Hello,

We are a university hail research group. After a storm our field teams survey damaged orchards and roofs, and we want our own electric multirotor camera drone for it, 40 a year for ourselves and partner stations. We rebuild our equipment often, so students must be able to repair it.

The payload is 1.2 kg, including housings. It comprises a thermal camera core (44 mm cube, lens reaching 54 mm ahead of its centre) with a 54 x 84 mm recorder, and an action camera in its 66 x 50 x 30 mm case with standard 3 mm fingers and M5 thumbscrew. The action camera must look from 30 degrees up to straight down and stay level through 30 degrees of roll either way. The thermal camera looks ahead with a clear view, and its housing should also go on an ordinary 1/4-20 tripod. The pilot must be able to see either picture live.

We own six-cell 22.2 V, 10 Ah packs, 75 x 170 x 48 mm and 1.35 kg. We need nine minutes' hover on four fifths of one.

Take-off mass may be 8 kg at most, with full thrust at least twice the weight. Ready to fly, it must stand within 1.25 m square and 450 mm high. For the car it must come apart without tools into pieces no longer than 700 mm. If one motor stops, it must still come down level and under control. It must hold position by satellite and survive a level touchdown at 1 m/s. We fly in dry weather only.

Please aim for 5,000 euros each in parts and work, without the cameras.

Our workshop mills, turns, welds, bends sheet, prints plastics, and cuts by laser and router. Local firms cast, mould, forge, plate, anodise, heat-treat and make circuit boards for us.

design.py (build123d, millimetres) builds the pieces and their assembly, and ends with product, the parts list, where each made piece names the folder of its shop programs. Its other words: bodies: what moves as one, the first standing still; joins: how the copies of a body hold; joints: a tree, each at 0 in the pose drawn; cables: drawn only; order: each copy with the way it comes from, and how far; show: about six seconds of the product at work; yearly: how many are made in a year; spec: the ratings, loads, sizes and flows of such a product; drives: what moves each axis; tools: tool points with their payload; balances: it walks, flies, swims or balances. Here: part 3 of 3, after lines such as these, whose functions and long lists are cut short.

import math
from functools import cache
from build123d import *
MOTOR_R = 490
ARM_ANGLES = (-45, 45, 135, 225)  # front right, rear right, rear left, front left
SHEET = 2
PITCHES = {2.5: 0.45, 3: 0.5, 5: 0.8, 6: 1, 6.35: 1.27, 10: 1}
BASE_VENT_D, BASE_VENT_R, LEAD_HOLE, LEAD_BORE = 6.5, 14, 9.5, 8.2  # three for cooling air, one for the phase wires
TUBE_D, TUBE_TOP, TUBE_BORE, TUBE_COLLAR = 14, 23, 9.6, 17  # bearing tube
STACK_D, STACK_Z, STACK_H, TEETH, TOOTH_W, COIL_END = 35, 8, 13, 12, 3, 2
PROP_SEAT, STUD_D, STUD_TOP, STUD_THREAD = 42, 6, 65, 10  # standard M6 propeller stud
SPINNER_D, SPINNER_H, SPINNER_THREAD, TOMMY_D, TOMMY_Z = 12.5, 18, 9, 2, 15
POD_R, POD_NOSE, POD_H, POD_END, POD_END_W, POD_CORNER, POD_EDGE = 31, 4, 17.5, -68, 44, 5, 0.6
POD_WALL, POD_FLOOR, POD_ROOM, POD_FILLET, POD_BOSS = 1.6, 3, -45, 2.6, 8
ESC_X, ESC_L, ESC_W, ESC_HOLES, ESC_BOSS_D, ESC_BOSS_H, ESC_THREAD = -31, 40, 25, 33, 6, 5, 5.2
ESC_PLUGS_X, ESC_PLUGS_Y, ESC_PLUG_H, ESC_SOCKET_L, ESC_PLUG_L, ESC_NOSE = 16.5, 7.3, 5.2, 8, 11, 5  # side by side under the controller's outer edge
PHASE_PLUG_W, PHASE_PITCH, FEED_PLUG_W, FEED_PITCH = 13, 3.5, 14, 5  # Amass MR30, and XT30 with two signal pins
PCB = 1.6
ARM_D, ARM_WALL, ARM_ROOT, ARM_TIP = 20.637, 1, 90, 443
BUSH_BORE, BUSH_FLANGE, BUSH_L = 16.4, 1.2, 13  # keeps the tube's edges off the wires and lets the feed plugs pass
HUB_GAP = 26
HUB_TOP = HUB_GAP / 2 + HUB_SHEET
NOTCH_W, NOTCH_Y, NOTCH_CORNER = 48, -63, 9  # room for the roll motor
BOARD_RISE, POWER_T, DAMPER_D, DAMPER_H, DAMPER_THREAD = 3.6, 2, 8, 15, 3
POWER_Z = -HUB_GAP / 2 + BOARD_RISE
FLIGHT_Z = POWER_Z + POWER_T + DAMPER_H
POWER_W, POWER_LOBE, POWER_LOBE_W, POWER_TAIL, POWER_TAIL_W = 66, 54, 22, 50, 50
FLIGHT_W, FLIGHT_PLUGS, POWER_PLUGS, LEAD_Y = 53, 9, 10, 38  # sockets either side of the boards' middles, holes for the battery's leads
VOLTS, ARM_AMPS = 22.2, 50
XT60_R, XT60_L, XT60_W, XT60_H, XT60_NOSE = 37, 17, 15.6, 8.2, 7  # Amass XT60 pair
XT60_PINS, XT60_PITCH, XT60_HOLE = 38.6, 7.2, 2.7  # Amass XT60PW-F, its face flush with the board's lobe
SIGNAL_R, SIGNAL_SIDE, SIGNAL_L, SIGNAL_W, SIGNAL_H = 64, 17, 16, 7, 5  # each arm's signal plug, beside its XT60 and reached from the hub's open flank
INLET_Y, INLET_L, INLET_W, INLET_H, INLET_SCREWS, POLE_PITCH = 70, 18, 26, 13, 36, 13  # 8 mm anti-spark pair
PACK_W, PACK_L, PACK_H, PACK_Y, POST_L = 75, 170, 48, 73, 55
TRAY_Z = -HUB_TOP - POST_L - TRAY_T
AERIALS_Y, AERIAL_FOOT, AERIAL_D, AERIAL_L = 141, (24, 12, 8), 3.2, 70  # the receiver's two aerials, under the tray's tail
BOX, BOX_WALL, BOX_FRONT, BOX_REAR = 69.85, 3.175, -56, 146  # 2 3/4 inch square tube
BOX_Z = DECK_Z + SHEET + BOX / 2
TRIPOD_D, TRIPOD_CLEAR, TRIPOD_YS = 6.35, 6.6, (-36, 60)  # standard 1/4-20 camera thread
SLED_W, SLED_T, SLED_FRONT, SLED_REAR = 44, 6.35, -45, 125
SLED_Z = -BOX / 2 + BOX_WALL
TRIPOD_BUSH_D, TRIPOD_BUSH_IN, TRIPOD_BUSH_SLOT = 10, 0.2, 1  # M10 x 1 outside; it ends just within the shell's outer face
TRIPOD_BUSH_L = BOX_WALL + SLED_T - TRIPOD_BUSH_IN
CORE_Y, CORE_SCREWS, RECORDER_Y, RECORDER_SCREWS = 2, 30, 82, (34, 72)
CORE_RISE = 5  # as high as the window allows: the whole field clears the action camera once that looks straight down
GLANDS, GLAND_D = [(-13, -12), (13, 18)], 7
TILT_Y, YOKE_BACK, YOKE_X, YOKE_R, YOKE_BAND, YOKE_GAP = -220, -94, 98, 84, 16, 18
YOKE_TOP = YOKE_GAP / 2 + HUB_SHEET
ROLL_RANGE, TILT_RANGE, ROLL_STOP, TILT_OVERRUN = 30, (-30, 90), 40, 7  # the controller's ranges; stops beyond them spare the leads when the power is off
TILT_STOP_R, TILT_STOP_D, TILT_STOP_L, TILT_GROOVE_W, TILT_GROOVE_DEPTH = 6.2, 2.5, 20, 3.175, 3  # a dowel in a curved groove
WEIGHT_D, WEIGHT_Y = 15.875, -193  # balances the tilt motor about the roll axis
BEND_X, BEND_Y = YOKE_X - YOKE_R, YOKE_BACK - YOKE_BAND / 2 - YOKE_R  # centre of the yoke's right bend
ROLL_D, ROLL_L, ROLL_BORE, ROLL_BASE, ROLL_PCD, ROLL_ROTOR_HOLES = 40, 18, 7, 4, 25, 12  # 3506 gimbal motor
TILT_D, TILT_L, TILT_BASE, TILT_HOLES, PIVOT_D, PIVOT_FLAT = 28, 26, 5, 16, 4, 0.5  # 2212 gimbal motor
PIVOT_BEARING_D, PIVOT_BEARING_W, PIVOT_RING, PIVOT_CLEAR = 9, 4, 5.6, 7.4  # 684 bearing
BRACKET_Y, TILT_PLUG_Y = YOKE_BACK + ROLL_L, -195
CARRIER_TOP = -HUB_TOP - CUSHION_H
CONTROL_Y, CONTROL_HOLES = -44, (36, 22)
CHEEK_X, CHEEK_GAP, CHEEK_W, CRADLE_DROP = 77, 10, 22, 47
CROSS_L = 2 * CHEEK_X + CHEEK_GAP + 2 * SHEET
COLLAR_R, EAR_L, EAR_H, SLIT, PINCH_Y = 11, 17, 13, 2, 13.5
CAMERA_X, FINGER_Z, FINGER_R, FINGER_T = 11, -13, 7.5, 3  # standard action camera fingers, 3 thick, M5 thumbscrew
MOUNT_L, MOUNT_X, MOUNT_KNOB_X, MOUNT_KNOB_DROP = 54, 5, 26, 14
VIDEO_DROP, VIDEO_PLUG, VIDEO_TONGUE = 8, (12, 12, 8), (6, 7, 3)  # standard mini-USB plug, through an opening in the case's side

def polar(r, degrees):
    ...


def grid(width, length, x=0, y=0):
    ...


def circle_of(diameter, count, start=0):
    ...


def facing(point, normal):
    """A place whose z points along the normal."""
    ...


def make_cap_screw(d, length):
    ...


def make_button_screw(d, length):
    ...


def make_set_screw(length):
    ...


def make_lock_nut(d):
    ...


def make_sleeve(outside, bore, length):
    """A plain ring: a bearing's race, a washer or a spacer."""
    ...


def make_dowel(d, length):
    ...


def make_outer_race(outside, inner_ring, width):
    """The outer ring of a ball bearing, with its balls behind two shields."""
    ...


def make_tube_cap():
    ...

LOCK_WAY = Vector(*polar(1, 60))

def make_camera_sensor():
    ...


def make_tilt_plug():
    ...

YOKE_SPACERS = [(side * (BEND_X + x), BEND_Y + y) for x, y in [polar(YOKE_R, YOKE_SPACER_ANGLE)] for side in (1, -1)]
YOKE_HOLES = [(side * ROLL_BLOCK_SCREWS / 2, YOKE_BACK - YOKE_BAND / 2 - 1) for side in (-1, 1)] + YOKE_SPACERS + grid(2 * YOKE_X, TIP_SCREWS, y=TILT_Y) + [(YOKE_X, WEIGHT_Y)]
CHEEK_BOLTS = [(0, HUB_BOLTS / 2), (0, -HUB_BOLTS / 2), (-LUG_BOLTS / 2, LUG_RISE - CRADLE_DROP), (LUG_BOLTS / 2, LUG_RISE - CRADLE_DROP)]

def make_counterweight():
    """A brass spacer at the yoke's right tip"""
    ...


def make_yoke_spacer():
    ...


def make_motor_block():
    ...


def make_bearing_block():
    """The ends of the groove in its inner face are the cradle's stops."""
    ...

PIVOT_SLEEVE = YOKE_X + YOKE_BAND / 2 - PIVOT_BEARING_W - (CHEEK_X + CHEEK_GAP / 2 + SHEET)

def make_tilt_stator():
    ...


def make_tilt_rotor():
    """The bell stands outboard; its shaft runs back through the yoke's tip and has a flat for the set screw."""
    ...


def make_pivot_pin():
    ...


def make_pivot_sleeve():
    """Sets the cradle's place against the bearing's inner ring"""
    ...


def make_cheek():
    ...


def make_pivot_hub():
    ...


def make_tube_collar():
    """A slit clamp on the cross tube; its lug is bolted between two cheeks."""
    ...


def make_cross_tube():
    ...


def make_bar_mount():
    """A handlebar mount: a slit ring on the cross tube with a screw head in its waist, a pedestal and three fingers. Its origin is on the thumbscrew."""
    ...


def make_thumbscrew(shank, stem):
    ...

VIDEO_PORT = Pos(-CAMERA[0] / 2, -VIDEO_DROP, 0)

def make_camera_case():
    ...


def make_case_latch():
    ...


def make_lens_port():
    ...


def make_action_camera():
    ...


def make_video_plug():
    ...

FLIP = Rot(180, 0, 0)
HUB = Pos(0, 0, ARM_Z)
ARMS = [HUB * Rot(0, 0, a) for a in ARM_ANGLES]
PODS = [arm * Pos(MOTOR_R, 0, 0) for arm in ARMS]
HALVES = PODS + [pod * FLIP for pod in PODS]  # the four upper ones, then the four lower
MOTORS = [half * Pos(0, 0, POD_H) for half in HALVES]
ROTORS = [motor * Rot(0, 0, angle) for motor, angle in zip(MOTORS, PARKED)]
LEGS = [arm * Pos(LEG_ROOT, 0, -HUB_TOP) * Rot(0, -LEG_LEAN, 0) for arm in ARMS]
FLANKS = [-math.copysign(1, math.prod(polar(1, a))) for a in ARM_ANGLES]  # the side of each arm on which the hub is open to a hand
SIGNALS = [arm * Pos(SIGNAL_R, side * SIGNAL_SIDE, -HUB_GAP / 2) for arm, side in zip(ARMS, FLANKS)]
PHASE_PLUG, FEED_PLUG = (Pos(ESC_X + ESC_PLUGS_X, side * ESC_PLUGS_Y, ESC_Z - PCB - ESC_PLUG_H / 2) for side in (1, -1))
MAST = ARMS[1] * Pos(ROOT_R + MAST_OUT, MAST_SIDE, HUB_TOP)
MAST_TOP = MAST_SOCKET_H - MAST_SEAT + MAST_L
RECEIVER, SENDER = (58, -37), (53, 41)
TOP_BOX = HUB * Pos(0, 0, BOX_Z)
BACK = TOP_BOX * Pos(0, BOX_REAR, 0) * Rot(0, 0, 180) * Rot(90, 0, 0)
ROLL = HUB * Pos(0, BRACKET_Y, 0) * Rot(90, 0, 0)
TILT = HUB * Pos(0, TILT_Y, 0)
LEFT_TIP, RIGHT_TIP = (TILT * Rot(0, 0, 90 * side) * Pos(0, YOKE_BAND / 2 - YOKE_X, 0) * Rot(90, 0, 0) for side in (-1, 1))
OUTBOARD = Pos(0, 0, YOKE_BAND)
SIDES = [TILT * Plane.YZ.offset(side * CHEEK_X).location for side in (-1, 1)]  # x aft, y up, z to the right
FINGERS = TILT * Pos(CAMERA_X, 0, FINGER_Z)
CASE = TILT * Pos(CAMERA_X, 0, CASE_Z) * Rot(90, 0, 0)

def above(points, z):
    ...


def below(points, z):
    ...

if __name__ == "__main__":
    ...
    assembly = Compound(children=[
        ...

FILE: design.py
        *[p * make_yoke_spacer() for p in above(YOKE_SPACERS, -YOKE_GAP / 2)],  # Yoke spacer
        HUB * Pos(YOKE_X, WEIGHT_Y, -YOKE_GAP / 2) * make_counterweight(),  # Counterweight-1
        *[p * make_button_screw(3, 8) for p in below(YOKE_HOLES, -YOKE_TOP) + above(YOKE_HOLES, YOKE_TOP)],  # Yoke screw
        LEFT_TIP * make_motor_block(),  # Motor block-1
        LEFT_TIP * OUTBOARD * make_tilt_stator(),  # Tilt stator-1
        *[LEFT_TIP * Pos(side * TILT_HOLES / 2, 0, 4) * FLIP * make_cap_screw(2.5, 16) for side in (-1, 1)],  # Tilt screw
        LEFT_TIP * OUTBOARD * make_tilt_rotor(),  # Tilt rotor-1
        HUB * Pos(-YOKE_X - 7, TILT_PLUG_Y, YOKE_TOP) * make_tilt_plug(),  # Tilt plug-1
        RIGHT_TIP * make_bearing_block(),  # Bearing block-1
        RIGHT_TIP * Pos(0, 0, YOKE_BAND - PIVOT_BEARING_W) * make_outer_race(PIVOT_BEARING_D, PIVOT_RING, PIVOT_BEARING_W),  # Pivot bearing outer-1
        RIGHT_TIP * Pos(0, 0, YOKE_BAND - PIVOT_BEARING_W) * make_sleeve(PIVOT_RING, PIVOT_D, PIVOT_BEARING_W),  # Pivot bearing inner-1
        RIGHT_TIP * OUTBOARD * make_pivot_pin(),  # Pivot pin-1
        RIGHT_TIP * Pos(0, 0, YOKE_BAND - PIVOT_BEARING_W - PIVOT_SLEEVE) * make_pivot_sleeve(),  # Pivot sleeve-1
        *[side * Pos(0, 0, way * (CHEEK_GAP + SHEET) / 2) * make_cheek() for side in SIDES for way in (-1, 1)],  # Cheek
        *[side * make_pivot_hub() for side in SIDES],  # Pivot hub
        SIDES[1] * Pos(TILT_STOP_R, 0, -CHEEK_GAP / 2) * make_dowel(TILT_STOP_D, TILT_STOP_L),  # Tilt stop-1
        *[side * facing((-r - 6, 0, 0), (-1, 0, 0)) * make_set_screw(6) for side, r in zip(SIDES, (PIVOT_D / 2 - PIVOT_FLAT, PIVOT_D / 2))],  # Pivot screw
        *[side * Pos(0, -CRADLE_DROP) * make_tube_collar() for side in SIDES],  # Tube collar
        *[side * facing((PINCH_Y, -CRADLE_DROP - EAR_H / 2, 0), (0, -1, 0)) * make_cap_screw(2.5, 12) for side in SIDES],  # Pinch screw
        *[side * turn * Pos(x, y, CHEEK_GAP / 2 + SHEET) * make_button_screw(2.5, 18) for side, turn in zip(SIDES, (Rot(0, 180, 0), Rot())) for x, y in CHEEK_BOLTS],  # Cheek bolt
        *[side * turn * Pos(x, y, -CHEEK_GAP / 2 - SHEET) * FLIP * make_lock_nut(2.5) for side, turn in zip(SIDES, (Rot(0, 180, 0), Rot())) for x, y in CHEEK_BOLTS],  # Cheek nut
        TILT * Pos(-CHEEK_X, 0, CHEEK_W / 2) * make_camera_sensor(),  # Camera sensor-1
        TILT * Pos(0, 0, -CRADLE_DROP) * Rot(0, 90, 0) * make_cross_tube(),  # Cross tube-1
        *[TILT * facing((side * CROSS_L / 2, 0, -CRADLE_DROP), (side, 0, 0)) * make_tube_cap() for side in (-1, 1)],  # Tube cap
        FINGERS * make_bar_mount(),  # Bar mount-1
        TILT * facing((CAMERA_X + MOUNT_KNOB_X, -6, -CRADLE_DROP - MOUNT_KNOB_DROP), (0, -1, 0)) * make_thumbscrew(12, 5),  # Mount screw-1
        FINGERS * Plane.YZ.offset(2.5 * FINGER_T + 0.2).location * make_thumbscrew(20, 15),  # Camera screw-1
        CASE * make_camera_case(),  # Camera case-1
        CASE * make_action_camera(),  # Action camera-1
        CASE * make_case_latch(),  # Case latch-1
        CASE * make_lens_port(),  # Lens port-1
        CASE * VIDEO_PORT * make_video_plug(),  # Video plug-1
    ])


# ---------------------------------------------------------------- the product
def names(piece, *numbers):
    return [f"{piece}-{n}" for n in numbers]


def share(piece, k, each=1):
    """The copies that belong to unit k (from 0), if every unit has so many."""
    return names(piece, *range(k * each + 1, (k + 1) * each + 1))


def point(place, *xyz):
    return [round(v, 3) for v in (place * Pos(*xyz)).position]


def way(place, *xyz):
    return [round(v, 5) for v in ((place * Pos(*xyz)).position - place.position).normalized()]


def made(folder, material, finish, **more):
    return {"folder": folder, "material": material, "finish": finish, **more}


def bought(name, finish, material, grams, **more):
    return {"bought": name, "finish": finish, "material": material, "grams": grams, **more}


def standard(name, finish="stainless steel"):
    return {"bought": name, "finish": finish}


def thread(d, start, end, male=False):
    return {"male": male, "d": d, "pitch": PITCHES[d], "from": list(start), "to": list(end)}


def tapped(d, points, z0, z1):
    return [thread(d, (x, y, z0), (x, y, z1)) for x, y in points]


ALLOY, STRONG_ALLOY, LAMINATE = "aluminium 6061-T6", "aluminium 7075-T6", "phenolic laminate"
BLACK, CARBON, TUBING, BRIGHT = "#151517 anodised aluminium", "#2a2b2e plastic", "#28282b anodised aluminium", "aluminium"
RUBBER, PLASTIC, GREEN = "black rubber", "black plastic", "#1d5a3a plastic"
ROTOR_MOTOR = "frameless outrunner motor 3513, 12 teeth and 14 poles, 400 rpm/V, 22.2 V 600 W"
ROLL_MOTOR = "brushless gimbal motor 3506 with hollow shaft, 12 V 6 W"
TILT_MOTOR = "brushless gimbal motor 2212 with through shaft, 12 V 4 W"
CASED_CAMERA = "action camera with its own cell, in its clear case"
BAR_MOUNT = "action camera bar mount for 16 mm tube"

PIECES = {
    "Bottom plate": made("bottom_plate", STRONG_ALLOY, TUBING),
    "Top plate": made("top_plate", STRONG_ALLOY, TUBING),
    "Hub spacer": made("hub_spacer", ALLOY, BLACK),
    "Root block": made("root_block", ALLOY, BLACK),
    "Arm saddle": made("arm_saddle", ALLOY, BLACK),
    "Arm clamp": made("arm_clamp", ALLOY, BLACK),
    "Thumb nut": made("thumb_nut", ALLOY, BLACK),
    "Arm tube": made("arm_tube", ALLOY, TUBING),
    "Upper pod": made("upper_pod", ALLOY, BLACK),
    "Lower pod": made("lower_pod", ALLOY, BLACK),
    "Motor base": made("motor_base", ALLOY, "#5e231c anodised aluminium"),
    "Motor shaft": made("motor_shaft", "stainless steel 420", "stainless steel"),
    "Brass ring": made("brass_ring", "brass C360", "brass"),
    "Bell": made("bell", ALLOY, BRIGHT),
    "Flux ring": made("flux_ring", "mild steel S235", "black paint"),
    "Adapter": made("adapter", ALLOY, BRIGHT, threads=[thread(STUD_D, (0, 0, STUD_TOP), (0, 0, STUD_TOP - STUD_THREAD), True)]),
    "Upper propeller": made("upper_propeller", "beech", "beech"),
    "Lower propeller": made("lower_propeller", "beech", "beech"),
    "Prop washer": made("prop_washer", ALLOY, BRIGHT),
    "Spinner nut": made("spinner_nut", ALLOY, BRIGHT, threads=[thread(STUD_D, (0, 0, 0), (0, 0, SPINNER_THREAD))]),
    "Leg socket": made("leg_socket", ALLOY, BLACK),
    "Leg": made("leg", STRONG_ALLOY, BLACK),
    "Board spacer": made("board_spacer", "acetal (POM)", PLASTIC),
    "Power board": made("power_board", "FR4", PLASTIC),
    "Flight board": made("flight_board", "FR4", GREEN),
    "Battery tray": made("battery_tray", LAMINATE, CARBON),
    "Battery stop": made("battery_stop", ALLOY, BLACK),
    "Mast socket": made("mast_socket", ALLOY, BLACK),
    "Mast": made("mast", STRONG_ALLOY, BLACK),
    "Mast cap": made("mast_cap", ALLOY, BLACK),
    "Deck spacer": made("deck_spacer", ALLOY, BLACK),
    "Deck": made("deck", LAMINATE, CARBON),
    "Box shell": made("box_shell", ALLOY, "#242527 anodised aluminium"),
    "Box bezel": made("box_bezel", ALLOY, "#242527 anodised aluminium"),
    "Box back": made("box_back", ALLOY, "#242527 anodised aluminium"),
    "Sled": made("sled", ALLOY, BRIGHT, threads=tapped(TRIPOD_BUSH_D, [(0, y) for y in TRIPOD_YS], 0, SLED_T)),
    "Tripod bush": made("tripod_bush", "stainless steel 303", "stainless steel", threads=[
        thread(TRIPOD_BUSH_D, (0, 0, TRIPOD_BUSH_SLOT), (0, 0, TRIPOD_BUSH_L), True), thread(TRIPOD_D, (0, 0, TRIPOD_BUSH_SLOT), (0, 0, TRIPOD_BUSH_L))]),
    "Carrier": made("carrier", STRONG_ALLOY, TUBING),
    "Damper post": made("damper_post", ALLOY, BLACK),
    "Damper washer": made("damper_washer", ALLOY, BLACK),
    "Roll bracket": made("roll_bracket", ALLOY, BLACK),
    "Roll block": made("roll_block", ALLOY, BLACK),
    "Yoke plate": made("yoke_plate", STRONG_ALLOY, TUBING),
    "Counterweight": made("counterweight", "brass C360", "black paint"),
    "Yoke spacer": made("yoke_spacer", ALLOY, BLACK),
    "Motor block": made("motor_block", ALLOY, BLACK),
    "Bearing block": made("bearing_block", ALLOY, BLACK),
    "Pivot pin": made("pivot_pin", "stainless steel 303", "stainless steel"),
    "Pivot sleeve": made("pivot_sleeve", "brass C360", "brass"),
    "Cheek": made("cheek", LAMINATE, CARBON),
    "Pivot hub": made("pivot_hub", ALLOY, BLACK),
    "Tube collar": made("tube_collar", ALLOY, BLACK),
    "Cross tube": made("cross_tube", ALLOY, TUBING),

    "Stator": bought(ROTOR_MOTOR, "#4f7d4a paint", "electrical steel", 42),
    "Winding": bought(ROTOR_MOTOR, "copper", "copper", 30),
    "Magnet ring": bought(ROTOR_MOTOR, "nickel", "neodymium", 21),
    "Speed controller": bought("brushless speed controller, 22.2 V 40 A, opto input, with MR30 and XT30 sockets", GREEN, "FR4", 20),
    "Phase plug": bought("MR30 three-pole plug, 30 A", PLASTIC, "PA6", 1.2),
    "Feed plug": bought("XT30 plug with two signal pins, 30 A", PLASTIC, "PA6", 1.2),
    "Disc spring": bought("disc spring DIN 2093 A 12.5, 12.5 x 6.2 x 0.7, 1 high when free", "stainless steel", "stainless steel", 0.5),
    "Motor bearing outer": standard("BEARING 685"),
    "Motor bearing inner": standard("BEARING 685"),
    "Pivot bearing outer": standard("BEARING 684"),
    "Pivot bearing inner": standard("BEARING 684"),
    "Shaft clip": standard("DIN6799 4"),
    "Tube bush": bought("flanged rubber bush for an 18.6 mm bore", RUBBER, "rubber", 1.3),
    "Root sleeve": bought("rubber edge sleeve for an 18.6 mm bore", RUBBER, "rubber", 1.2),
    "Lead bush": bought("flanged rubber bush for a 9.5 mm hole", RUBBER, "rubber", 0.2),
    "Roll bush": bought("flanged rubber bush for an 8 mm hole", RUBBER, "rubber", 0.3),
    "Tube cap": bought("rubber end plug for 5/8 inch tube", RUBBER, "rubber", 0.7),
    "Battery pad": bought("self-adhesive non-slip silicone strip 12 x 150 x 1.5", RUBBER, "silicone", 3),
    "Stop pad": bought("self-adhesive non-slip silicone strip 15 x 54 x 1.5", RUBBER, "silicone", 1.4),
    "Cable tie": bought("cable tie 2.5 wide", PLASTIC, "PA6", 0.1),
    "Video tie": bought("cable tie 2.5 wide", PLASTIC, "PA6", 0.1),
    "Foot": bought("rubber end cap for 3/8 inch tube", RUBBER, "rubber", 2.5),
    "Grommet": bought("rubber grommet for a 7 mm hole", RUBBER, "rubber", 0.3),
    "Board damper": bought("rubber vibration damper 8 x 15, M3 both ends", RUBBER, "rubber", 2,
                           threads=[thread(3, (0, 0, 0), (0, 0, DAMPER_THREAD)), thread(3, (0, 0, DAMPER_H), (0, 0, DAMPER_H - DAMPER_THREAD))]),
    "Gimbal damper": bought("soft silicone isolator bush 14 x 6 x 10.6 with a 9 mm neck, 10 N/mm", RUBBER, "silicone", 1.5),
    "Battery post": bought("hexagon standoff M3 x 55, male and female", BLACK, "aluminium", 4,
                           threads=[thread(3, (0, 0, 0), (0, 0, 8), True), thread(3, (0, 0, -POST_L), (0, 0, 8 - POST_L))]),
    "Battery": bought("lithium-polymer battery 6S 22.2 V 10 Ah 25C, with protection board and thermistor", "#1b1d24 plastic", "lithium polymer", 1350),
    "Battery strap": bought("hook-and-loop strap 20 x 330", "black fabric", "fabric", 7, flexible=True),
    "Box strap": bought("hook-and-loop strap 20 x 330", "black fabric", "fabric", 7, flexible=True),
    "Battery socket": bought("anti-spark panel socket, 8 mm poles, 200 A peak", PLASTIC, "PA6", 16,
                             threads=tapped(3, [(-INLET_L / 2, side * INLET_SCREWS / 2) for side in (-1, 1)], -INLET_H / 2, 6 - INLET_H / 2)),
    "Battery plug": bought("anti-spark plug, 8 mm poles, 200 A peak", PLASTIC, "PA6", 14),
    "Arm socket": bought("XT60PW-F board socket, 60 A", PLASTIC, "PA6", 4),
    "Arm plug": bought("XT60 plug, 60 A", PLASTIC, "PA6", 3.5),
    "Signal plug": bought("four-pole latching plug pair, 1 A", PLASTIC, "PA6", 0.8),
    "Tilt plug": bought("three-pole latching plug pair, 3 A", "white plastic", "PA6", 2),
    "Video plug": bought("mini-USB video-out plug for an action camera", PLASTIC, "PVC", 2),
    "Receiver": bought("radio receiver 2.4 GHz, ten channels and a two-way serial data link, 5 V 0.5 W", PLASTIC, "ABS", 30),
    "Aerials": bought("pair of 2.4 GHz aerials in a V holder", PLASTIC, "PA6", 4),

    "Video transmitter": bought("video transmitter 5.8 GHz with two switched inputs and stub aerial, 12 V 3 W", "#3a3b3e paint", "aluminium", 24),
    "Antenna": bought("satellite receiver and compass in a 48 mm disc, 5 V 0.3 W", "white plastic", "ASA", 24),
    "Box window": bought("coated germanium window 44 x 44 x 2", "#0b0c0b plastic", "glass", 20),
    "Thermal core": bought("thermal camera core 640 x 480 with 25 mm lens, 12 V 2 W", BLACK, "aluminium", 150,
                           threads=tapped(3, [(side * CORE_SCREWS / 2, 0) for side in (-1, 1)], SLED_Z + SLED_T - CORE_RISE, SLED_Z + SLED_T - CORE_RISE + 7)),
    "Recorder": bought("video recorder board with heat sink, 12 V 3 W", GREEN, "FR4", 55, threads=tapped(3, grid(*RECORDER_SCREWS), 0, 6)),
    "Gimbal board": bought("two-axis brushless gimbal controller, 12 V 1.5 A an axis", GREEN, "FR4", 9, threads=tapped(2.5, grid(*CONTROL_HOLES), 0, 2.5 + PCB)),
    "Camera sensor": bought("inertial sensor board MPU-6050, 3.3 V", GREEN, "FR4", 1.5),
    "Roll stator": bought(ROLL_MOTOR, BLACK, "aluminium", 38, threads=tapped(2.5, circle_of(ROLL_PCD, 4, 45), 0, 5)),
    "Roll rotor": bought(ROLL_MOTOR, BLACK, "steel", 28, threads=tapped(2.5, grid(ROLL_ROTOR_HOLES, ROLL_ROTOR_HOLES), ROLL_L, ROLL_L - 4.6)),
    "Tilt stator": bought(TILT_MOTOR, BLACK, "aluminium", 28, threads=tapped(2.5, [(side * TILT_HOLES / 2, 0) for side in (-1, 1)], 0, 5)),
    "Tilt rotor": bought(TILT_MOTOR, BLACK, "steel", 22),
    "Bar mount": bought(BAR_MOUNT, PLASTIC, "PC", 22, threads=[
        thread(5, (-1.5 * FINGER_T - 0.1, 0, 0), (-2.5 * FINGER_T - 5, 0, 0)),
        thread(5, (MOUNT_KNOB_X, 0.75, -CRADLE_DROP - FINGER_Z - MOUNT_KNOB_DROP), (MOUNT_KNOB_X, 6, -CRADLE_DROP - FINGER_Z - MOUNT_KNOB_DROP))]),
    "Mount screw": bought("action camera thumbscrew M5, short", PLASTIC, "stainless steel", 6, threads=[thread(5, (0, 0, 0), (0, 0, -12), True)]),
    "Camera screw": bought("action camera thumbscrew M5, long", PLASTIC, "stainless steel", 10, threads=[thread(5, (0, 0, 0), (0, 0, -20), True)]),
    "Action camera": bought(CASED_CAMERA, "#b9b9b4 plastic", "ABS", 74),
    "Camera case": bought(CASED_CAMERA, "clear", "PC", 50),
    "Case latch": bought(CASED_CAMERA, "#3c3d40 plastic", "PC", 4),
    "Lens port": bought(CASED_CAMERA, PLASTIC, "glass", 8),
    "Clamp bolt": bought("socket cap screw M3 x 40, fully threaded", "stainless steel", "stainless steel", 2.2, threads=[thread(3, (0, 0, 0), (0, 0, -40), True)]),
    "Tripod screw": bought("button head screw 1/4-20 x 1/2", "stainless steel", "stainless steel", 4.5, threads=[thread(TRIPOD_D, (0, 0, 0), (0, 0, -12.7), True)]),
    **{name: standard(size) for size, pieces in {
        "ISO4762 M3x20": ["Deck screw"], "ISO4762 M3x10": ["Bracket screw"], "ISO4762 M3x8": ["Motor screw", "Adapter screw", "Sled screw"],
        "ISO4762 M2.5x20": ["Roll rotor screw"], "ISO4762 M2.5x16": ["Tilt screw"], "ISO4762 M2.5x12": ["Pinch screw"],
        "ISO4762 M2.5x10": ["Roll stator screw"], "ISO4762 M2.5x6": ["Controller screw"],
        "ISO7380 M3x25": ["Pod screw"], "ISO7380 M3x22": ["Leg bolt"], "ISO7380 M3x14": ["Root bolt"], "ISO7380 M3x12": ["Mast bolt"],
        "ISO7380 M3x10": ["Box screw", "Stack screw", "Stop screw"], "ISO7380 M3x8": ["Root screw", "Socket screw", "Tray screw", "Yoke screw", "Damper screw"],
        "ISO7380 M3x4": ["Board screw"], "ISO7380 M2.5x18": ["Cheek bolt"], "ISO7380 M2.5x6": ["Gimbal board screw", "End screw"], "ISO7089 M2.5": ["End washer"],
        "ISO4026 M3x6": ["Shaft screw", "Pivot screw"], "ISO4026 M3x4": ["Mast screw"], "DIN137 M3": ["Wave washer"],
        "ISO2338 3x10": ["Root key"], "ISO2338 3x8": ["Pod key"], "ISO2338 2.5x20": ["Tilt stop"], "ISO2338 2.5x8": ["Drive pin"],
        "ISO10511 M3": ["Leg nut", "Stop nut"], "ISO10511 M2.5": ["Cheek nut"]}.items() for name in pieces},
}

ROTOR_NAMES = [f"{corner} {layer} rotor" for layer in ("upper", "lower") for corner in ("front right", "rear right", "rear left", "front left")]
PROPELLERS = names("Upper propeller", 1, 2, 3, 4) + names("Lower propeller", 1, 2, 3, 4)
POD_HALVES = names("Upper pod", 1, 2, 3, 4) + names("Lower pod", 1, 2, 3, 4)
CAMERA_PARTS = [f"{piece}-1" for piece in ("Camera case", "Action camera", "Case latch", "Lens port")]


def rotor_copies(k):
    single = ("Motor shaft", "Brass ring", "Shaft clip", "End washer", "End screw", "Bell", "Flux ring", "Magnet ring", "Adapter", "Shaft screw", "Prop washer", "Disc spring", "Spinner nut")
    return [f"{piece}-{k + 1}" for piece in single] + share("Adapter screw", k, 3) + share("Drive pin", k, 3) + share("Motor bearing inner", k, 2) + [PROPELLERS[k]]


BODIES = {
    "frame": ["Bottom plate-1"],
    **{name: rotor_copies(k) for k, name in enumerate(ROTOR_NAMES)},
    "yoke": ["Roll rotor-1", "Roll block-1", "Roll bush-1", "Motor block-1", "Tilt stator-1", "Tilt plug-1", "Bearing block-1", "Pivot bearing outer-1", "Counterweight-1",
             *share("Roll rotor screw", 0, 4), *share("Yoke plate", 0, 2), *share("Yoke spacer", 0, 2), *share("Yoke screw", 0, 2 * len(YOKE_HOLES)), *share("Tilt screw", 0, 2)],
    "cradle": ["Tilt rotor-1", "Pivot bearing inner-1", "Pivot pin-1", "Pivot sleeve-1", "Camera sensor-1", "Cross tube-1", "Bar mount-1", "Mount screw-1",
               "Camera screw-1", "Video plug-1", "Tilt stop-1", *CAMERA_PARTS, *share("Cheek", 0, 4), *share("Pivot hub", 0, 2), *share("Pivot screw", 0, 2), *share("Tube collar", 0, 2),
               *share("Pinch screw", 0, 2), *share("Tube cap", 0, 2), *share("Cheek bolt", 0, 8), *share("Cheek nut", 0, 8)],
}


def motor_joins(k):
    """The shaft is a push fit in its bearings; the plugs are held by their sprung poles, and pulled off by hand"""
    n = k + 1
    return [
        [f"Stator-{n}", f"Motor base-{n}", "glue"], [f"Lead bush-{n}", f"Motor base-{n}", "press"], [f"Magnet ring-{n}", f"Flux ring-{n}", "glue"],
        [f"Bell-{n}", f"Flux ring-{n}", "glue"], [f"Motor shaft-{n}", f"Bell-{n}", "press"], [f"Shaft clip-{n}", f"Motor shaft-{n}", "snap"],
        *([ring, f"Motor base-{n}", "glue"] for ring in share("Motor bearing outer", k, 2)),
        *([ring, f"Motor shaft-{n}", "press"] for ring in share("Motor bearing inner", k, 2)),  # a light push fit on the ground shaft
        *([pin, f"Adapter-{n}", "press"] for pin in share("Drive pin", k, 3)),
        [f"Phase plug-{n}", f"Speed controller-{n}", "press"], [f"Feed plug-{n}", f"Speed controller-{n}", "press"]]


def arm_joins(k):
    n = k + 1
    return [
        [f"Root sleeve-{n}", f"Arm tube-{n}", "press"], [f"Tube bush-{n}", f"Arm tube-{n}", "press"],
        [f"Root key-{n}", f"Root block-{n}", "press"], [f"Pod key-{n}", f"Lower pod-{n}", "press"],
        [f"Signal plug-{n}", "Bottom plate-1", "glue"],  # its fixed half sticks on foam tape
        [f"Foot-{n}", f"Leg-{n}", "press"], [f"Arm socket-{n}", "Power board-1", "solder"],
        [f"Arm plug-{n}", f"Arm socket-{n}", "press"]]  # held by its sprung poles, and pulled off by hand


JOINS = [
    *(join for k in range(8) for join in motor_joins(k)), *(join for k in range(4) for join in arm_joins(k)),
    ["Battery plug-1", "Battery socket-1", "press"], ["Video plug-1", "Action camera-1", "press"],  # held by their sprung poles, and pulled off by hand
    # the straps close by hook and loop
    *([strap, piece, "tie"] for strap in share("Battery strap", 0, 2) for piece in ("Battery-1", "Battery tray-1")), ["Box strap-1", "Box shell-1", "tie"],
    # these six stick on foam tape, and peel off
    ["Receiver-1", "Top plate-1", "glue"], ["Video transmitter-1", "Top plate-1", "glue"], ["Antenna-1", "Mast cap-1", "glue"],
    ["Tilt plug-1", "Yoke plate-2", "glue"], ["Camera sensor-1", "Pivot hub-1", "glue"], ["Aerials-1", "Battery tray-1", "glue"],
    ["Mast cap-1", "Mast-1", "glue"], ["Battery pad-1", "Battery tray-1", "glue"], ["Battery pad-2", "Battery tray-1", "glue"], ["Stop pad-1", "Battery stop-1", "glue"],
    ["Box window-1", "Box bezel-1", "glue"], ["Grommet-1", "Box back-1", "snap"], ["Grommet-2", "Box back-1", "snap"],
    ["Pivot bearing outer-1", "Bearing block-1", "glue"], ["Tilt stop-1", "Pivot hub-2", "press"],
    ["Roll bush-1", "Roll block-1", "press"], ["Tube cap-1", "Cross tube-1", "press"], ["Tube cap-2", "Cross tube-1", "press"],
    ["Tube collar-1", "Cross tube-1", "clamp"], ["Tube collar-2", "Cross tube-1", "clamp"], ["Bar mount-1", "Cross tube-1", "clamp"],
]


# The supply rails
#   22.2 V, 55 A in the hover and 200 A at full thrust: battery, anti-spark plug (the isolator), two 8 AWG leads, power board
#   22.2 V, 50 A an arm: power board J2 to J5, XT60 plug, two 14 AWG pairs through the tube, an XT30 plug on each 40 A speed controller
#   12 V, 2 A: power board U1; J7 to the thermal core and the recorder, J8 to the video transmitter, J9 to the gimbal board
#   5 V, 1 A: power board U2; J6 to the flight board, which feeds the receiver and the antenna and makes 3.3 V for itself
#   No small plug fits a socket of another voltage or use: 5 V goes by the only seven-pole GH lead, 12 V by a two-pole GH and by two Pico-Locks of one pin-out
# What drives or reads each part
#   rotor motors, 25 A peak: the speed controller in the same pod half, an MR30 plug, three 16 AWG wires through the motor's base; no encoder, no brake
#   speed controllers: flight board J2 to J5, the arm's signal plug, one twin lead each to the XT30's small pins; they stop when the pulses stop, and the pilot disarms by radio
#   roll and tilt motors, 1 A and 0.6 A a phase: gimbal board, three wires each; the tilt motor's run through the hollow roll shaft and along the yoke
#   camera sensor: gimbal board, I2C lead beside the tilt motor's wires; gimbal board: angle commands from flight board J8
#   receiver: flight board J6, for the sticks and, both ways, the ground station's data (position, battery volts, waypoints, set-up); two coax leads to its aerials
#   satellite receiver and compass: flight board J7; battery volts: flight board J1
#   action camera: video lead over the tilt axis and through the roll shaft to the transmitter's first input
#   thermal core: video pair to the recorder; recorder: video lead to the transmitter's second input
#   transmitter: a receiver channel picks the input; with the thermal one, the same channel tilts the action camera straight down, out of the core's field
def cable(d, colour, *stations):
    """Each station is (place, point, direction), on the frame unless a body's name stands first."""
    stations = [s if isinstance(s[0], str) else ("frame", *s) for s in stations]
    return {"d": d, "finish": f"{colour} rubber", "through": [[body, point(place, *at), way(place, *to)] for body, place, at, to in stations]}


X, Y, Z, MX, MY, MZ = (1, 0, 0), (0, 1, 0), (0, 0, 1), (-1, 0, 0), (0, -1, 0), (0, 0, -1)
POWER_WIRE, PHASE_WIRE = 3.6, 3  # 14 and 16 AWG in silicone
POWER_TOP, FLIGHT_PLUG = POWER_Z + POWER_T, FLIGHT_Z + PCB + 2
FLIGHT_EDGE = FLIGHT_W / 2
LOOP_X, LOOP_R, LOOP_LANE, LOOP_PITCH = 13, 12.7, 3.8, 3.8  # the slack in a pod, which lets its halves be laid open


def phase_wires(half):
    wires, mouth, bend = [], POD_H - POD_FLOOR - BUSH_FLANGE, 3 * PHASE_WIRE
    for colour, angle, pole in (("red", -60, -1), ("black", 180, 0), ("yellow", 60, 1)):
        x, y = polar((LEAD_BORE - PHASE_WIRE) / 2 - 0.4, angle)
        x += BASE_VENT_R
        wires.append(cable(PHASE_WIRE, colour, (half, (x, y, POD_H + STACK_Z - COIL_END), MZ), (half, (x, y, mouth), MZ),
                           (half, (x - bend, 4 + pole * PHASE_PITCH, mouth - bend), (-1, 0.5, 0)), (half * PHASE_PLUG, (ESC_PLUG_L, pole * PHASE_PITCH, 0), MX)))
    return wires


def service_loop(half, lane, lift=0):
    """Out of the tube, between the two controllers, round the pod's far end and back to the feed plug; lane is 1 for the outer wire and -1 for the inner."""
    y, r = LOOP_LANE + lane * LOOP_PITCH / 2, LOOP_R + lane * LOOP_PITCH / 2
    return [(half, (ARM_TIP - MOTOR_R - BUSH_L, y, lift), X), (half, (ESC_X + ESC_PLUGS_X, y, lift), X), (half, (LOOP_X, r, lift), X),
            (half, (LOOP_X + r, 0, 2.5 + lift), (0, -1, 0.15)), (half, (LOOP_X, -r, 5 + lift), MX), (half * FEED_PLUG, (ESC_PLUG_L, -lane * FEED_PITCH / 2, lift), MX)]


def arm_wires(k):
    """The loom is made up on the bench, and its feed plugs are drawn through the tube from the root."""
    arm, signal, side, plug = ARMS[k], SIGNALS[k], FLANKS[k], XT60_R + 2 * XT60_L - 1
    sx, sy = (math.copysign(1, v) for v in polar(1, ARM_ANGLES[k]))
    wires = [cable(2, "white", (HUB, (sx * FLIGHT_PLUGS, sy * FLIGHT_EDGE, FLIGHT_PLUG), (0, sy, 0)), (HUB, (sx * 18, sy * 35, 9), (sx, 0, -0.2)),
                   (arm, (45, side * 7, 5), (0, side, -0.4)), (arm, (45, side * 16, -3), (0.3, side * 0.3, -1)), (signal, (-SIGNAL_L / 2, 0, SIGNAL_H / 2), X))]
    for up, half in ((1, HALVES[k]), (-1, HALVES[k + 4])):
        for colour, lane in (("red", 1), ("black", -1)):
            y = lane * XT60_PITCH / 2
            # the lower controller lies upside down, so its pair takes half a twist in the tube
            twist = [] if up > 0 else [(arm, (ARM_ROOT + 50, 0, 2 * lane - 4), (1, -y / 40, 0))]
            wires.append(cable(POWER_WIRE, colour, (arm, (plug, y, POWER_TOP + XT60_H / 2 + POWER_WIRE / 2 * up), X), (arm, (ARM_ROOT, y, 4.4 * up), X), *twist,
                               (arm, (ARM_ROOT + 100, y * up, 4.4 * up), X), *service_loop(half, lane)))
        wires.append(cable(1.4, "white", (signal, (SIGNAL_L / 2, 0, SIGNAL_H / 2 + up), X), (arm, (ARM_ROOT - 2, side * 6.7, up), X), (arm, (ARM_ROOT + 100, side * 6.7, up), X),
                           (arm, (ARM_ROOT + 130, 0, up), X), (arm, (ARM_ROOT + 160, 0, 7 * up), X), *service_loop(half, 0, 1.8)))
    return wires


def along_yoke(degrees, z, inward=5.5):
    """A station on the way from the yoke's middle to its left tip."""
    x, y = polar(YOKE_R - inward, 90 + degrees)
    return "yoke", HUB, (x - BEND_X, BEND_Y + y, z), (*polar(1, 180 + degrees), 0)


def from_gimbal_board(x):
    return [(HUB, (x, CONTROL_Y - 14, CARRIER_TOP + 6), MY), (HUB, (x, NOTCH_Y - 2.5, -11), Z)]


def through_roll_shaft(x, z, drop=0):
    """Out of the shaft's front, and to the left between the yoke's plates at height z."""
    return [(HUB, (x, BRACKET_Y + 3, -drop), MY), ("yoke", HUB, (x, YOKE_BACK - YOKE_BAND, -drop), MY), ("yoke", HUB, (-10, YOKE_BACK - YOKE_BAND - 8, z), MX), along_yoke(22, z)]


def over_tilt_axis(lane):
    """Tied along the top of the yoke, outboard of all that the cradle sweeps, then in an arch over the pivot, on the side that the cheeks never reach."""
    top, step = YOKE_TOP + 1.2, 1.7 * lane
    return [along_yoke(34, -3 - step, 11 + step), along_yoke(45, top, 12 + step), along_yoke(56, top + 1, 4 + step), along_yoke(75, top, step - 1),
            ("yoke", HUB, (4 - YOKE_X + step, TILT_PLUG_Y, top), MY), ("yoke", TILT, (5 - YOKE_X + step, 6, 21), (0.2, -1, 0.7)),
            ("yoke", TILT, (-CHEEK_X, step - 11, 25), X), ("yoke", TILT, (14 - CHEEK_X, step - 11, 21), (1, 0, -0.5))]


def gimbal_wires(phase):
    """One of the three phases: to the roll motor, to the plug on the yoke, and on to the tilt motor."""
    step, plug, top = 1.1 * phase, -YOKE_X - 11 + 1.1 * phase, YOKE_TOP
    x, z = polar(5.7, 12 * phase)
    return [
        cable(1, "black", *from_gimbal_board(x + step), (HUB, (x, BRACKET_Y + 3, z), MY), (HUB, (x, BRACKET_Y, z), MY)),
        cable(1, "black", *from_gimbal_board(0.9 + step), *through_roll_shaft(0.9 + step, 2 + step), along_yoke(45, 2 + step), along_yoke(68, 2 + step),
              ("yoke", HUB, (-104, -175, 5 + step), (-1, -0.3, 0.3)), ("yoke", HUB, (plug - 3, -179, 12), (0, -1, 0.6)), ("yoke", HUB, (plug, TILT_PLUG_Y + 8, top + 3.5), MY)),
        cable(1, "black", ("yoke", HUB, (plug, TILT_PLUG_Y - 8, top + 3.5), MY), ("yoke", HUB, (plug, TILT_Y, TILT_D / 2 + 0.5), MY))]


def box_lead(up, *inside):
    """One of the two twin leads that take 12 V to the top box, one above the other."""
    (x, z), lift = GLANDS[0], 1.05 * up
    hub, back = HUB * Pos(0, 0, lift), BACK * Pos(0, lift)
    return cable(2, "#c8404a", (hub, (-POWER_W / 2, POWER_PLUGS, POWER_TOP + 2.2), MX), (hub, (-72, 8, -2), MX), (hub, (-86 + lift, 8, 13), (0, 0.3, 1)),
                 (hub, (-66, 36, 29), (1, 1, 0.2)), (hub, (-46, 84, 38), (0.15, 1, 0.1)), (hub, (-42, BOX_REAR + 6, BOX_Z + z), Y), (hub, (-26, BOX_REAR + 22, BOX_Z + z), X),
                 (back, (x, z, 6), MZ), (back, (x, z, -6), MZ), *inside)


def aerial_lead(lane):
    hub = HUB * Pos(1.3 * lane, 0, 0)
    return cable(1.2, "black", (hub, (RECEIVER[0] + 11, RECEIVER[1] + 23.5, HUB_TOP + 4), Y), (hub, (83, -2, 14), (0.4, 0.3, -1)), (hub, (80, 10, -22), (-0.3, 0.6, -1)),
                 (hub, (56, 72, -62), (-0.3, 1, -0.4)), (hub, (42, 118, TRAY_Z - 4), (-0.4, 1, 0)), (HUB, (AERIAL_FOOT[0] / 2, AERIALS_Y + 1.3 * lane, TRAY_Z - 4), MX))


def battery_leads(colour, x):
    z, rear, d = (INLET_H - HUB_GAP) / 2, PACK_Y + PACK_L / 2, 6
    return [cable(d, colour, (HUB, (x, INLET_Y + INLET_L / 2 + 24, z), Y), (HUB, (x, rear + 2, z), Y), (HUB, (x, rear + 22, z - 20), MZ), (HUB, (x, rear, z - 40), MY)),
            cable(d, colour, (HUB, (x, INLET_Y - INLET_L / 2, POWER_TOP + d / 2), MY), (HUB, (x, LEAD_Y, POWER_TOP + d / 2), MY))]


UP_MAST = MAST * Rot(0, 0, -ARM_ANGLES[1])
CABLES = [
    *(wire for half in HALVES for wire in phase_wires(half)), *(wire for k in range(4) for wire in arm_wires(k)),
    *battery_leads("red", -POLE_PITCH / 2), *battery_leads("black", POLE_PITCH / 2),
    cable(2, "red", (HUB, (-POWER_W / 2, -POWER_PLUGS, POWER_TOP + 2), MX), (HUB, (-POWER_W / 2 - 8, -POWER_PLUGS, 3), Z), (HUB, (-FLIGHT_EDGE, -FLIGHT_PLUGS, FLIGHT_PLUG), X)),
    box_lead(-1, (TOP_BOX, (8, RECORDER_Y + 41, SLED_Z + SLED_T + 12), MY)),
    box_lead(1, (TOP_BOX, (16, RECORDER_Y + 34, 2), MY), (TOP_BOX, (14, CORE_Y + 22, 2), MY)),
    cable(2.5, "#c8404a", (TOP_BOX, (-8, RECORDER_Y + 37, SLED_Z + SLED_T + 14.6), Z), (BACK, (*GLANDS[1], -4), Z), (BACK, (*GLANDS[1], 6), Z),
          (TOP_BOX, (15, BOX_REAR + 22, 18), X), (TOP_BOX, (41, BOX_REAR, 18), MY), (HUB, (SENDER[0] - 2, 90, 36), (0, -1, -0.5)), (HUB, (SENDER[0] - 2, SENDER[1] + 20, HUB_TOP + 9), MY)),
    *(cable(1.6, colour, (TOP_BOX, (x, CORE_Y + 22, -8), Y), (TOP_BOX, (x, RECORDER_Y - 41, SLED_Z + SLED_T + 12), Y)) for colour, x in (("black", -2), ("yellow", 2))),
    cable(2, "red", (HUB, (POWER_W / 2, POWER_PLUGS, POWER_TOP + 2), X), (HUB, (74, 16, 0), X), (HUB, (85, 22, 11), Z), (HUB, (75, 26, HUB_TOP + 6), MX),
          (HUB, (SENDER[0] + 11.5, 26, HUB_TOP + 6), MX)),
    cable(2, "orange", (HUB, (FLIGHT_EDGE, -FLIGHT_PLUGS, FLIGHT_PLUG), X), (HUB, (34, -13, HUB_TOP + 1), (0.5, -0.4, 1)), (HUB, (RECEIVER[0] - 16.5, -17, HUB_TOP + 5), (1, -0.4, 0.2))),
    aerial_lead(0), aerial_lead(1),
    cable(1.4, "orange", (HUB, (RECEIVER[0], RECEIVER[1] + 23.5, HUB_TOP + 4), Y), (HUB, (RECEIVER[0], SENDER[1] - 20, HUB_TOP + 4), Y)),
    cable(3, "black", (HUB, (FLIGHT_EDGE, FLIGHT_PLUGS, FLIGHT_PLUG), X), (HUB, (36, 11, HUB_TOP + 2.5), (1, 0.2, 0.6)), (HUB, (50, 14, HUB_TOP + 8), (1, 0.3, 0.5)),
          (HUB, (72, 30, HUB_TOP + 20), (0.6, 1, 0.6)), (UP_MAST, (-1, -9, 42), (0.1, 0.5, 1)), (UP_MAST, (8, -2, 70), Z), (UP_MAST, (0, -4.5, 96), (-0.5, 0, 1)),
          (UP_MAST, (-9, -4, 118), (-0.1, 0, 1)), (UP_MAST, (-10, -7, MAST_TOP), Z)),
    cable(2, "red", (HUB, (0, -POWER_W / 2, POWER_TOP + 2), MY), (HUB, (0, CONTROL_Y - 2, -12), MZ), (HUB, (0, CONTROL_Y + 8.5, CARRIER_TOP + 6), Y)),
    cable(1.4, "orange", (HUB, (-FLIGHT_EDGE, FLIGHT_PLUGS, FLIGHT_PLUG), MX), (HUB, (-35, -3, 8), MY), (HUB, (-26, -33, 7), (1, -1, 0)), (HUB, (-6, CONTROL_Y - 2, -8), (0.1, 0, -1)),
          (HUB, (-5, CONTROL_Y + 8.5, CARRIER_TOP + 6), Y)),
    *(wire for phase in (-1, 0, 1) for wire in gimbal_wires(phase)),
    cable(1.6, "black", *from_gimbal_board(-2), *through_roll_shaft(-2, -3), *over_tilt_axis(0),
          ("cradle", TILT, (-50, 0, 9), (-0.2, 0.5, -0.3)), ("cradle", TILT, (7 - CHEEK_X, 0, CHEEK_W / 2 + 3), MX)),
    cable(1.4, "black", (HUB, (SENDER[0] - 6, SENDER[1] - 20, HUB_TOP + 3), MY), (HUB, (36, 3, HUB_TOP + 5.5), (-0.4, -1, 0)), (HUB, (28, -28, HUB_TOP + 3), (-0.3, -1, 0)),
          (HUB, (12, -60, HUB_TOP + 3), (-1, -1, 0)), (HUB, (2, NOTCH_Y - 3, 9), MZ), *through_roll_shaft(0, -4.7, 1.8), *over_tilt_axis(1),
          ("cradle", TILT, (-48, 0, 11), X), ("cradle", CASE * VIDEO_PORT, (-VIDEO_PLUG[0], 0, 0), X)),
]


def put(copies, source=None, travel=60, place=HUB):
    """A step of the assembly: the copies come from the given direction of the place."""
    step = {"put": [copies] if isinstance(copies, str) else copies}
    return {**step, "from": way(place, *source), "travel": travel} if source else step


def plug_in(copies, place, *stations):
    """A step for plugs, which are led along straight moves through points of the place, from their seats outward."""
    return {"put": copies, "path": [[round(v, 3) for v in (place * Pos(*xyz)).position - place.position] for xyz in stations]}


def group(name, *steps):
    return {"group": name, "steps": list(steps)}


def bearing(k, which):
    return [f"Motor bearing {ring}-{2 * k + which}" for ring in ("outer", "inner")]


def pod_half_steps(k):
    """The lower bearing is pressed onto the bare shaft and bonded into the base with it. The upper one follows under a sleeve that bears on both its rings,
    with the anvil under the shaft's lower end, so no force passes through the balls.
    The built-up bell is balanced on a mandrel to BELL_UNBALANCE, with epoxy putty inside the flux ring's lip. It is pressed on last, against the
    shaft's lower end, until its land nips a feeler of END_PLAY on the upper bearing: that takes up whatever bearings, seats and ring add up to.
    The end screw and its washer go in after that, so they take no pressing force.
    The phase plug, and the bush that lies loose on its wires, go down through the keyhole's large end; the wires slide over to their own hole as the motor seats."""
    n, motor, rotor = k + 1, MOTORS[k], ROTORS[k]
    return [
        group(f"bell {n}", put(f"Bell-{n}"), put(f"Flux ring-{n}", MZ, 40, motor), put(f"Magnet ring-{n}", MZ, 40, motor), put(f"Adapter-{n}", Z, 15, motor),
              put(share("Adapter screw", k, 3), Z, 45, motor), put(share("Drive pin", k, 3), Z, 30, motor)),
        group(f"shaft {n}", put(f"Motor shaft-{n}"), put(f"Shaft clip-{n}", MX, 30, rotor), put(f"Brass ring-{n}", Z, 45, motor), put(bearing(k, 1), Z, 45, motor)),
        group(f"motor {n}", put(f"Motor base-{n}"), put([f"Stator-{n}", f"Winding-{n}"], Z, 25, motor), put(f"@shaft {n}", MZ, 45, motor),
              put(bearing(k, 2), Z, 25, motor), put(f"@bell {n}", Z, 40, motor), put(f"End washer-{n}", MZ, 25, motor), put(f"End screw-{n}", MZ, 25, motor), put(f"Shaft screw-{n}", tuple(LOCK_WAY), 25, rotor)),
        group(f"pod half {n}", put(POD_HALVES[k]), *([put(f"Pod key-{n - 4}", Z, 12, motor)] if k >= 4 else []), put(f"@motor {n}", Z, 15, motor),
              put(share("Motor screw", k, 4) + [f"Lead bush-{n}"], MZ, 30, motor), put(f"Speed controller-{n}", MZ, 25, motor), put(share("Controller screw", k, 2), MZ, 25, motor),
              plug_in([f"Phase plug-{n}", f"Feed plug-{n}"], motor, (ESC_NOSE + 1, 0, 0), (ESC_NOSE + 1, 0, -15)))]


def arm_steps(k):
    n, arm = k + 1, ARMS[k]
    return [*pod_half_steps(k), *pod_half_steps(k + 4),
            group(f"arm {n}", put(f"Arm tube-{n}"), put(f"Root sleeve-{n}", MX, 18, arm), put(f"Tube bush-{n}", X, 18, arm),
                  put(f"@pod half {n + 4}", MZ, 30), put(f"@pod half {n}", Z, 30), put(share("Pod screw", k, 6), Z, 100)),
            group(f"root {n}", put(f"Root block-{n}"), put(f"Root key-{n}", Y, 15, arm))]


def arm_fitting(k):
    """As in the field: the arm slides in until its slot ends on the key, and is plugged in through the hub's open flank. Nothing pulls it outward in flight,
    and two thumb nuts at 250 N each hold it with 200 N, ten times what its own 0.7 kg pull at 3 g."""
    n, arm = k + 1, ARMS[k]
    free = XT60_NOSE + 1
    return [put(f"@arm {n}", X, 70, arm), plug_in([f"Arm plug-{n}"], arm, (free, 0, 0), (free, 0, 6), (free - 20, 67 * FLANKS[k], 6))]


def leg_steps(k):
    n, leg = k + 1, LEGS[k]
    return [put(f"Leg-{n}", MZ, 40, leg), put(f"Leg bolt-{n}", MY, 30, leg), put(f"Leg nut-{n}", Y, 15, leg), put(f"Foot-{n}", MZ, 30, leg)]


def cheek_steps(k):
    """The left side of the cradle (k = 0) or the right."""
    out, back = (MX, X) if k == 0 else (X, MX)
    n, (inner, outer) = k + 1, ((2, 1), (3, 4))[k]
    return group(f"cradle side {n}", put(f"Cheek-{inner}"), put([f"Pivot hub-{n}", f"Tube collar-{n}"], out, 15), put(f"Cheek-{outer}", out, 15),
                 *([put("Tilt stop-1", out, 25)] if k else []),
                 put(share("Cheek bolt", k, 4), out, 25), put(share("Cheek nut", k, 4), back, 10))


# Every screw and nut but the lock nuts and thumb nuts goes on with medium thread locker, every wire is laid as its unit goes in,
# and bells and propellers are balanced before they are fitted; none of these is a step
ORDER = [
    *(step for k in range(4) for step in arm_steps(k)),
    group("power board", put("Power board-1"), put(share("Arm socket", 0, 4), Z, 15)),
    group("tray", put("Battery tray-1"), put(share("Battery pad", 0, 2) + ["Battery stop-1"], Z, 15), put(share("Stop screw", 0, 2) + ["Aerials-1"], MZ, 15),
          put(share("Stop nut", 0, 2), Z, 20), put("Stop pad-1", Y, 4)),
    group("sled", put("Sled-1"), put(["Thermal core-1", "Recorder-1"], Z, 20), put(share("Sled screw", 0, 6), MZ, 20)),
    group("bezel", put("Box bezel-1"), put("Box window-1", Y, 15)),
    group("back", put("Box back-1"), put(share("Grommet", 0, 2), Y, 10), {"put": ["Cable tie-1", "Video tie-1"], "in_place": "tied"}),
    group("top box", put("Box shell-1"), put("@sled", Y, 210), put(share("Tripod bush", 0, 2), MZ, 15), put("Deck-1", MZ, 10), put(share("Tripod screw", 0, 2), MZ, 20), put("@bezel", MY, 45), put("@back", Y, 20),
          put(share("Box screw", 0, 4), MX, 25), put(share("Box screw", 1, 4), X, 25), {"put": ["Box strap-1"], "in_place": "tied"}),
    cheek_steps(0), cheek_steps(1),
    group("left tip", put("Motor block-1"), put(["Tilt stator-1", "Tilt rotor-1"], MX, 40), put(share("Tilt screw", 0, 2), X, 40)),
    group("right tip", put("Bearing block-1"), put(["Pivot bearing outer-1", "Pivot bearing inner-1"], X, 10), put("Pivot pin-1", X, 35), put("Pivot sleeve-1", MX, 35)),
    group("cradle", put("Cross tube-1"), put("Bar mount-1", X, 110), put("Mount screw-1", MY, 20), put("@cradle side 1", MX, 25), put("@cradle side 2", X, 25),
          put("Tube cap-1", MX, 15), put("Tube cap-2", X, 15),
          put("@left tip", MX, 30), put("@right tip", X, 30), put(share("Pivot screw", 0, 2), MY, 25), put("Camera sensor-1", Z, 15)),
    group("gimbal", put("Roll bracket-1"), put(["Roll stator-1", "Roll rotor-1"], MY, 20), put(share("Roll stator screw", 0, 4), Y, 15),
          put("Roll block-1", MY, 10), put(share("Roll rotor screw", 0, 4) + ["Roll bush-1"], MY, 25), put("Yoke plate-1", MZ, 30), put(share("Yoke spacer", 0, 2) + ["Counterweight-1"], Z, 40),
          put("Yoke plate-2", Z, 30), put("@cradle", MY, 70), put(share("Yoke screw", 0, len(YOKE_HOLES)), MZ, 60), put(share("Yoke screw", 1, len(YOKE_HOLES)), Z, 30),
          # the collars are pinched last, once the two pivots have drawn the cradle's sides into line and it swings freely
          put(share("Pinch screw", 0, 2), MZ, 20), put("Tilt plug-1", Z, 20),
          put("Carrier-1", MZ, 40), put(share("Bracket screw", 0, 2), MZ, 45), put("Gimbal board-1", Z, 50), put(share("Gimbal board screw", 0, 4), MZ, 45)),
    put("Bottom plate-1"), put(share("Damper post", 0, 4), MZ, 15), put(share("Damper screw", 0, 4), Z, 15),
    put(share("Board spacer", 0, 4), Z, 10), put("@power board", Z, 20), put(share("Board damper", 0, 4), Z, 20), put(share("Stack screw", 0, 4), MZ, 30),
    put("Flight board-1", Z, 10), put(share("Board screw", 0, 4), Z, 15), put("Battery socket-1", Z, 30), put(share("Socket screw", 0, 2), MZ, 25),
    put(share("Hub spacer", 0, 4), Z, 35), put(share("Battery post", 0, 4), MZ, 25),
    put(share("Signal plug", 0, 4), Z, 40), *(put(f"@root {n}", Z, 40) for n in (1, 2, 3, 4)), put(share("Arm saddle", 0, 4), Z, 40),
    put(share("Leg socket", 0, 4), MZ, 60), put(share("Root bolt", 0, 8) + share("Clamp bolt", 0, 8), MZ, 95),
    put(share("Arm clamp", 0, 4), Z, 40), put("Top plate-1", Z, 40), put(share("Root screw", 0, 6), Z, 30), put("Mast socket-1", Z, 30), put(share("Mast bolt", 0, 2), Z, 45),
    *(step for k in range(4) for step in leg_steps(k)),
    put(share("Gimbal damper", 0, 4), MZ, 70), put("@gimbal", MZ, 110), put(share("Gimbal damper", 1, 4), MZ, 70), put(share("Damper washer", 0, 4), MZ, 60),
    put(share("Damper screw", 1, 4), MZ, 60), put("@tray", MZ, 200), put(share("Tray screw", 0, 4), MZ, 200),
    put(["Receiver-1", "Video transmitter-1"], Z, 90), put(share("Deck spacer", 0, 4), Z, 90), put("@top box", Z, 90), put(share("Deck screw", 0, 4), Z, 100),
    put("Mast-1", Z, 80), put("Mast screw-1", X, 20, MAST), put("Mast cap-1", Z, 15), put("Antenna-1", Z, 10),
    put(CAMERA_PARTS, Z, 60), put("Camera screw-1", X, 21), put("Video plug-1", MX, 15),
    *(step for k in range(4) for step in arm_fitting(k)), put(share("Wave washer", 0, 8), Z, 90), put(share("Thumb nut", 0, 8), Z, 90),
    *(put(copies, source, 45) for source, first in ((Z, 0), (MZ, 1))
      for copies in (PROPELLERS[4 * first:4 * first + 4], share("Prop washer", first, 4), share("Disc spring", first, 4), share("Spinner nut", first, 4))),
    put("Battery-1", Y, 200), {"put": share("Battery strap", 0, 2), "in_place": "tied"}, put("Battery plug-1", Y, 90),
]

RPM = 6800


def spin(turns):
    return {name: 360 * turns for name in ROTOR_NAMES}


product = {
    "name": "Coaxial X8 camera drone",
    "yearly": 40,
    "pieces": PIECES,
    "bodies": BODIES,
    "joins": JOINS,
    "joints": [
        *({"name": name, "type": "hinge", "on": "frame", "moves": name, "at": point(motor, 0, 0, TUBE_TOP / 2), "axis": way(motor, *Z)} for name, motor in zip(ROTOR_NAMES, MOTORS)),
        {"name": "camera roll", "type": "hinge", "on": "frame", "moves": "yoke", "at": point(ROLL, 0, 0, ROLL_L / 2), "axis": [0, 1, 0], "range": [-ROLL_RANGE, ROLL_RANGE]},
        {"name": "camera tilt", "type": "hinge", "on": "yoke", "moves": "cradle", "at": point(TILT, 0, 0, 0), "axis": [1, 0, 0], "range": list(TILT_RANGE)},
    ],
    "drives": [
        *({"joint": name, "by": [f"Stator-{k + 1}", f"Magnet ring-{k + 1}"], "rated": 0.35, "peak": 0.6, "speed": 6 * RPM} for k, name in enumerate(ROTOR_NAMES)),
        {"joint": "camera roll", "by": ["Roll stator-1", "Roll rotor-1"], "rated": 0.1, "peak": 0.15, "speed": 200},
        {"joint": "camera tilt", "by": ["Tilt stator-1", "Tilt rotor-1"], "rated": 0.05, "peak": 0.08, "speed": 200},
    ],
    "tools": [{"on": "Deck-1", "at": point(TOP_BOX, 0, PACK_Y / 2, 0), "payload_kg": 1.2}],
    "balances": True,
    "cables": CABLES,
    "order": ORDER,
    "show": [
        {"move": spin(1), "seconds": 1.2},
        {"move": {**spin(4), "camera tilt": 90}, "seconds": 1.5, "steady": True},
        {"move": {**spin(7), "camera tilt": 35, "camera roll": 28}, "seconds": 1.2, "steady": True},
        {"move": {**spin(10), "camera tilt": -25, "camera roll": -28}, "seconds": 1.4, "steady": True},
        {"move": {**spin(12), "camera tilt": 0, "camera roll": 0}, "seconds": 1.2},
    ],
    "spec": {
        "grams": 6400,
        "volts": VOLTS, "watts": 1200, "run_hours": 0.15,  # in the hover, on four fifths of the pack
        "loads": [{"on": pod, "newtons": 45, "way": [0, 0, 1], "at": point(place, 0, 0, POD_H)} for pod, place in zip(POD_HALVES, PODS)],
    },
}
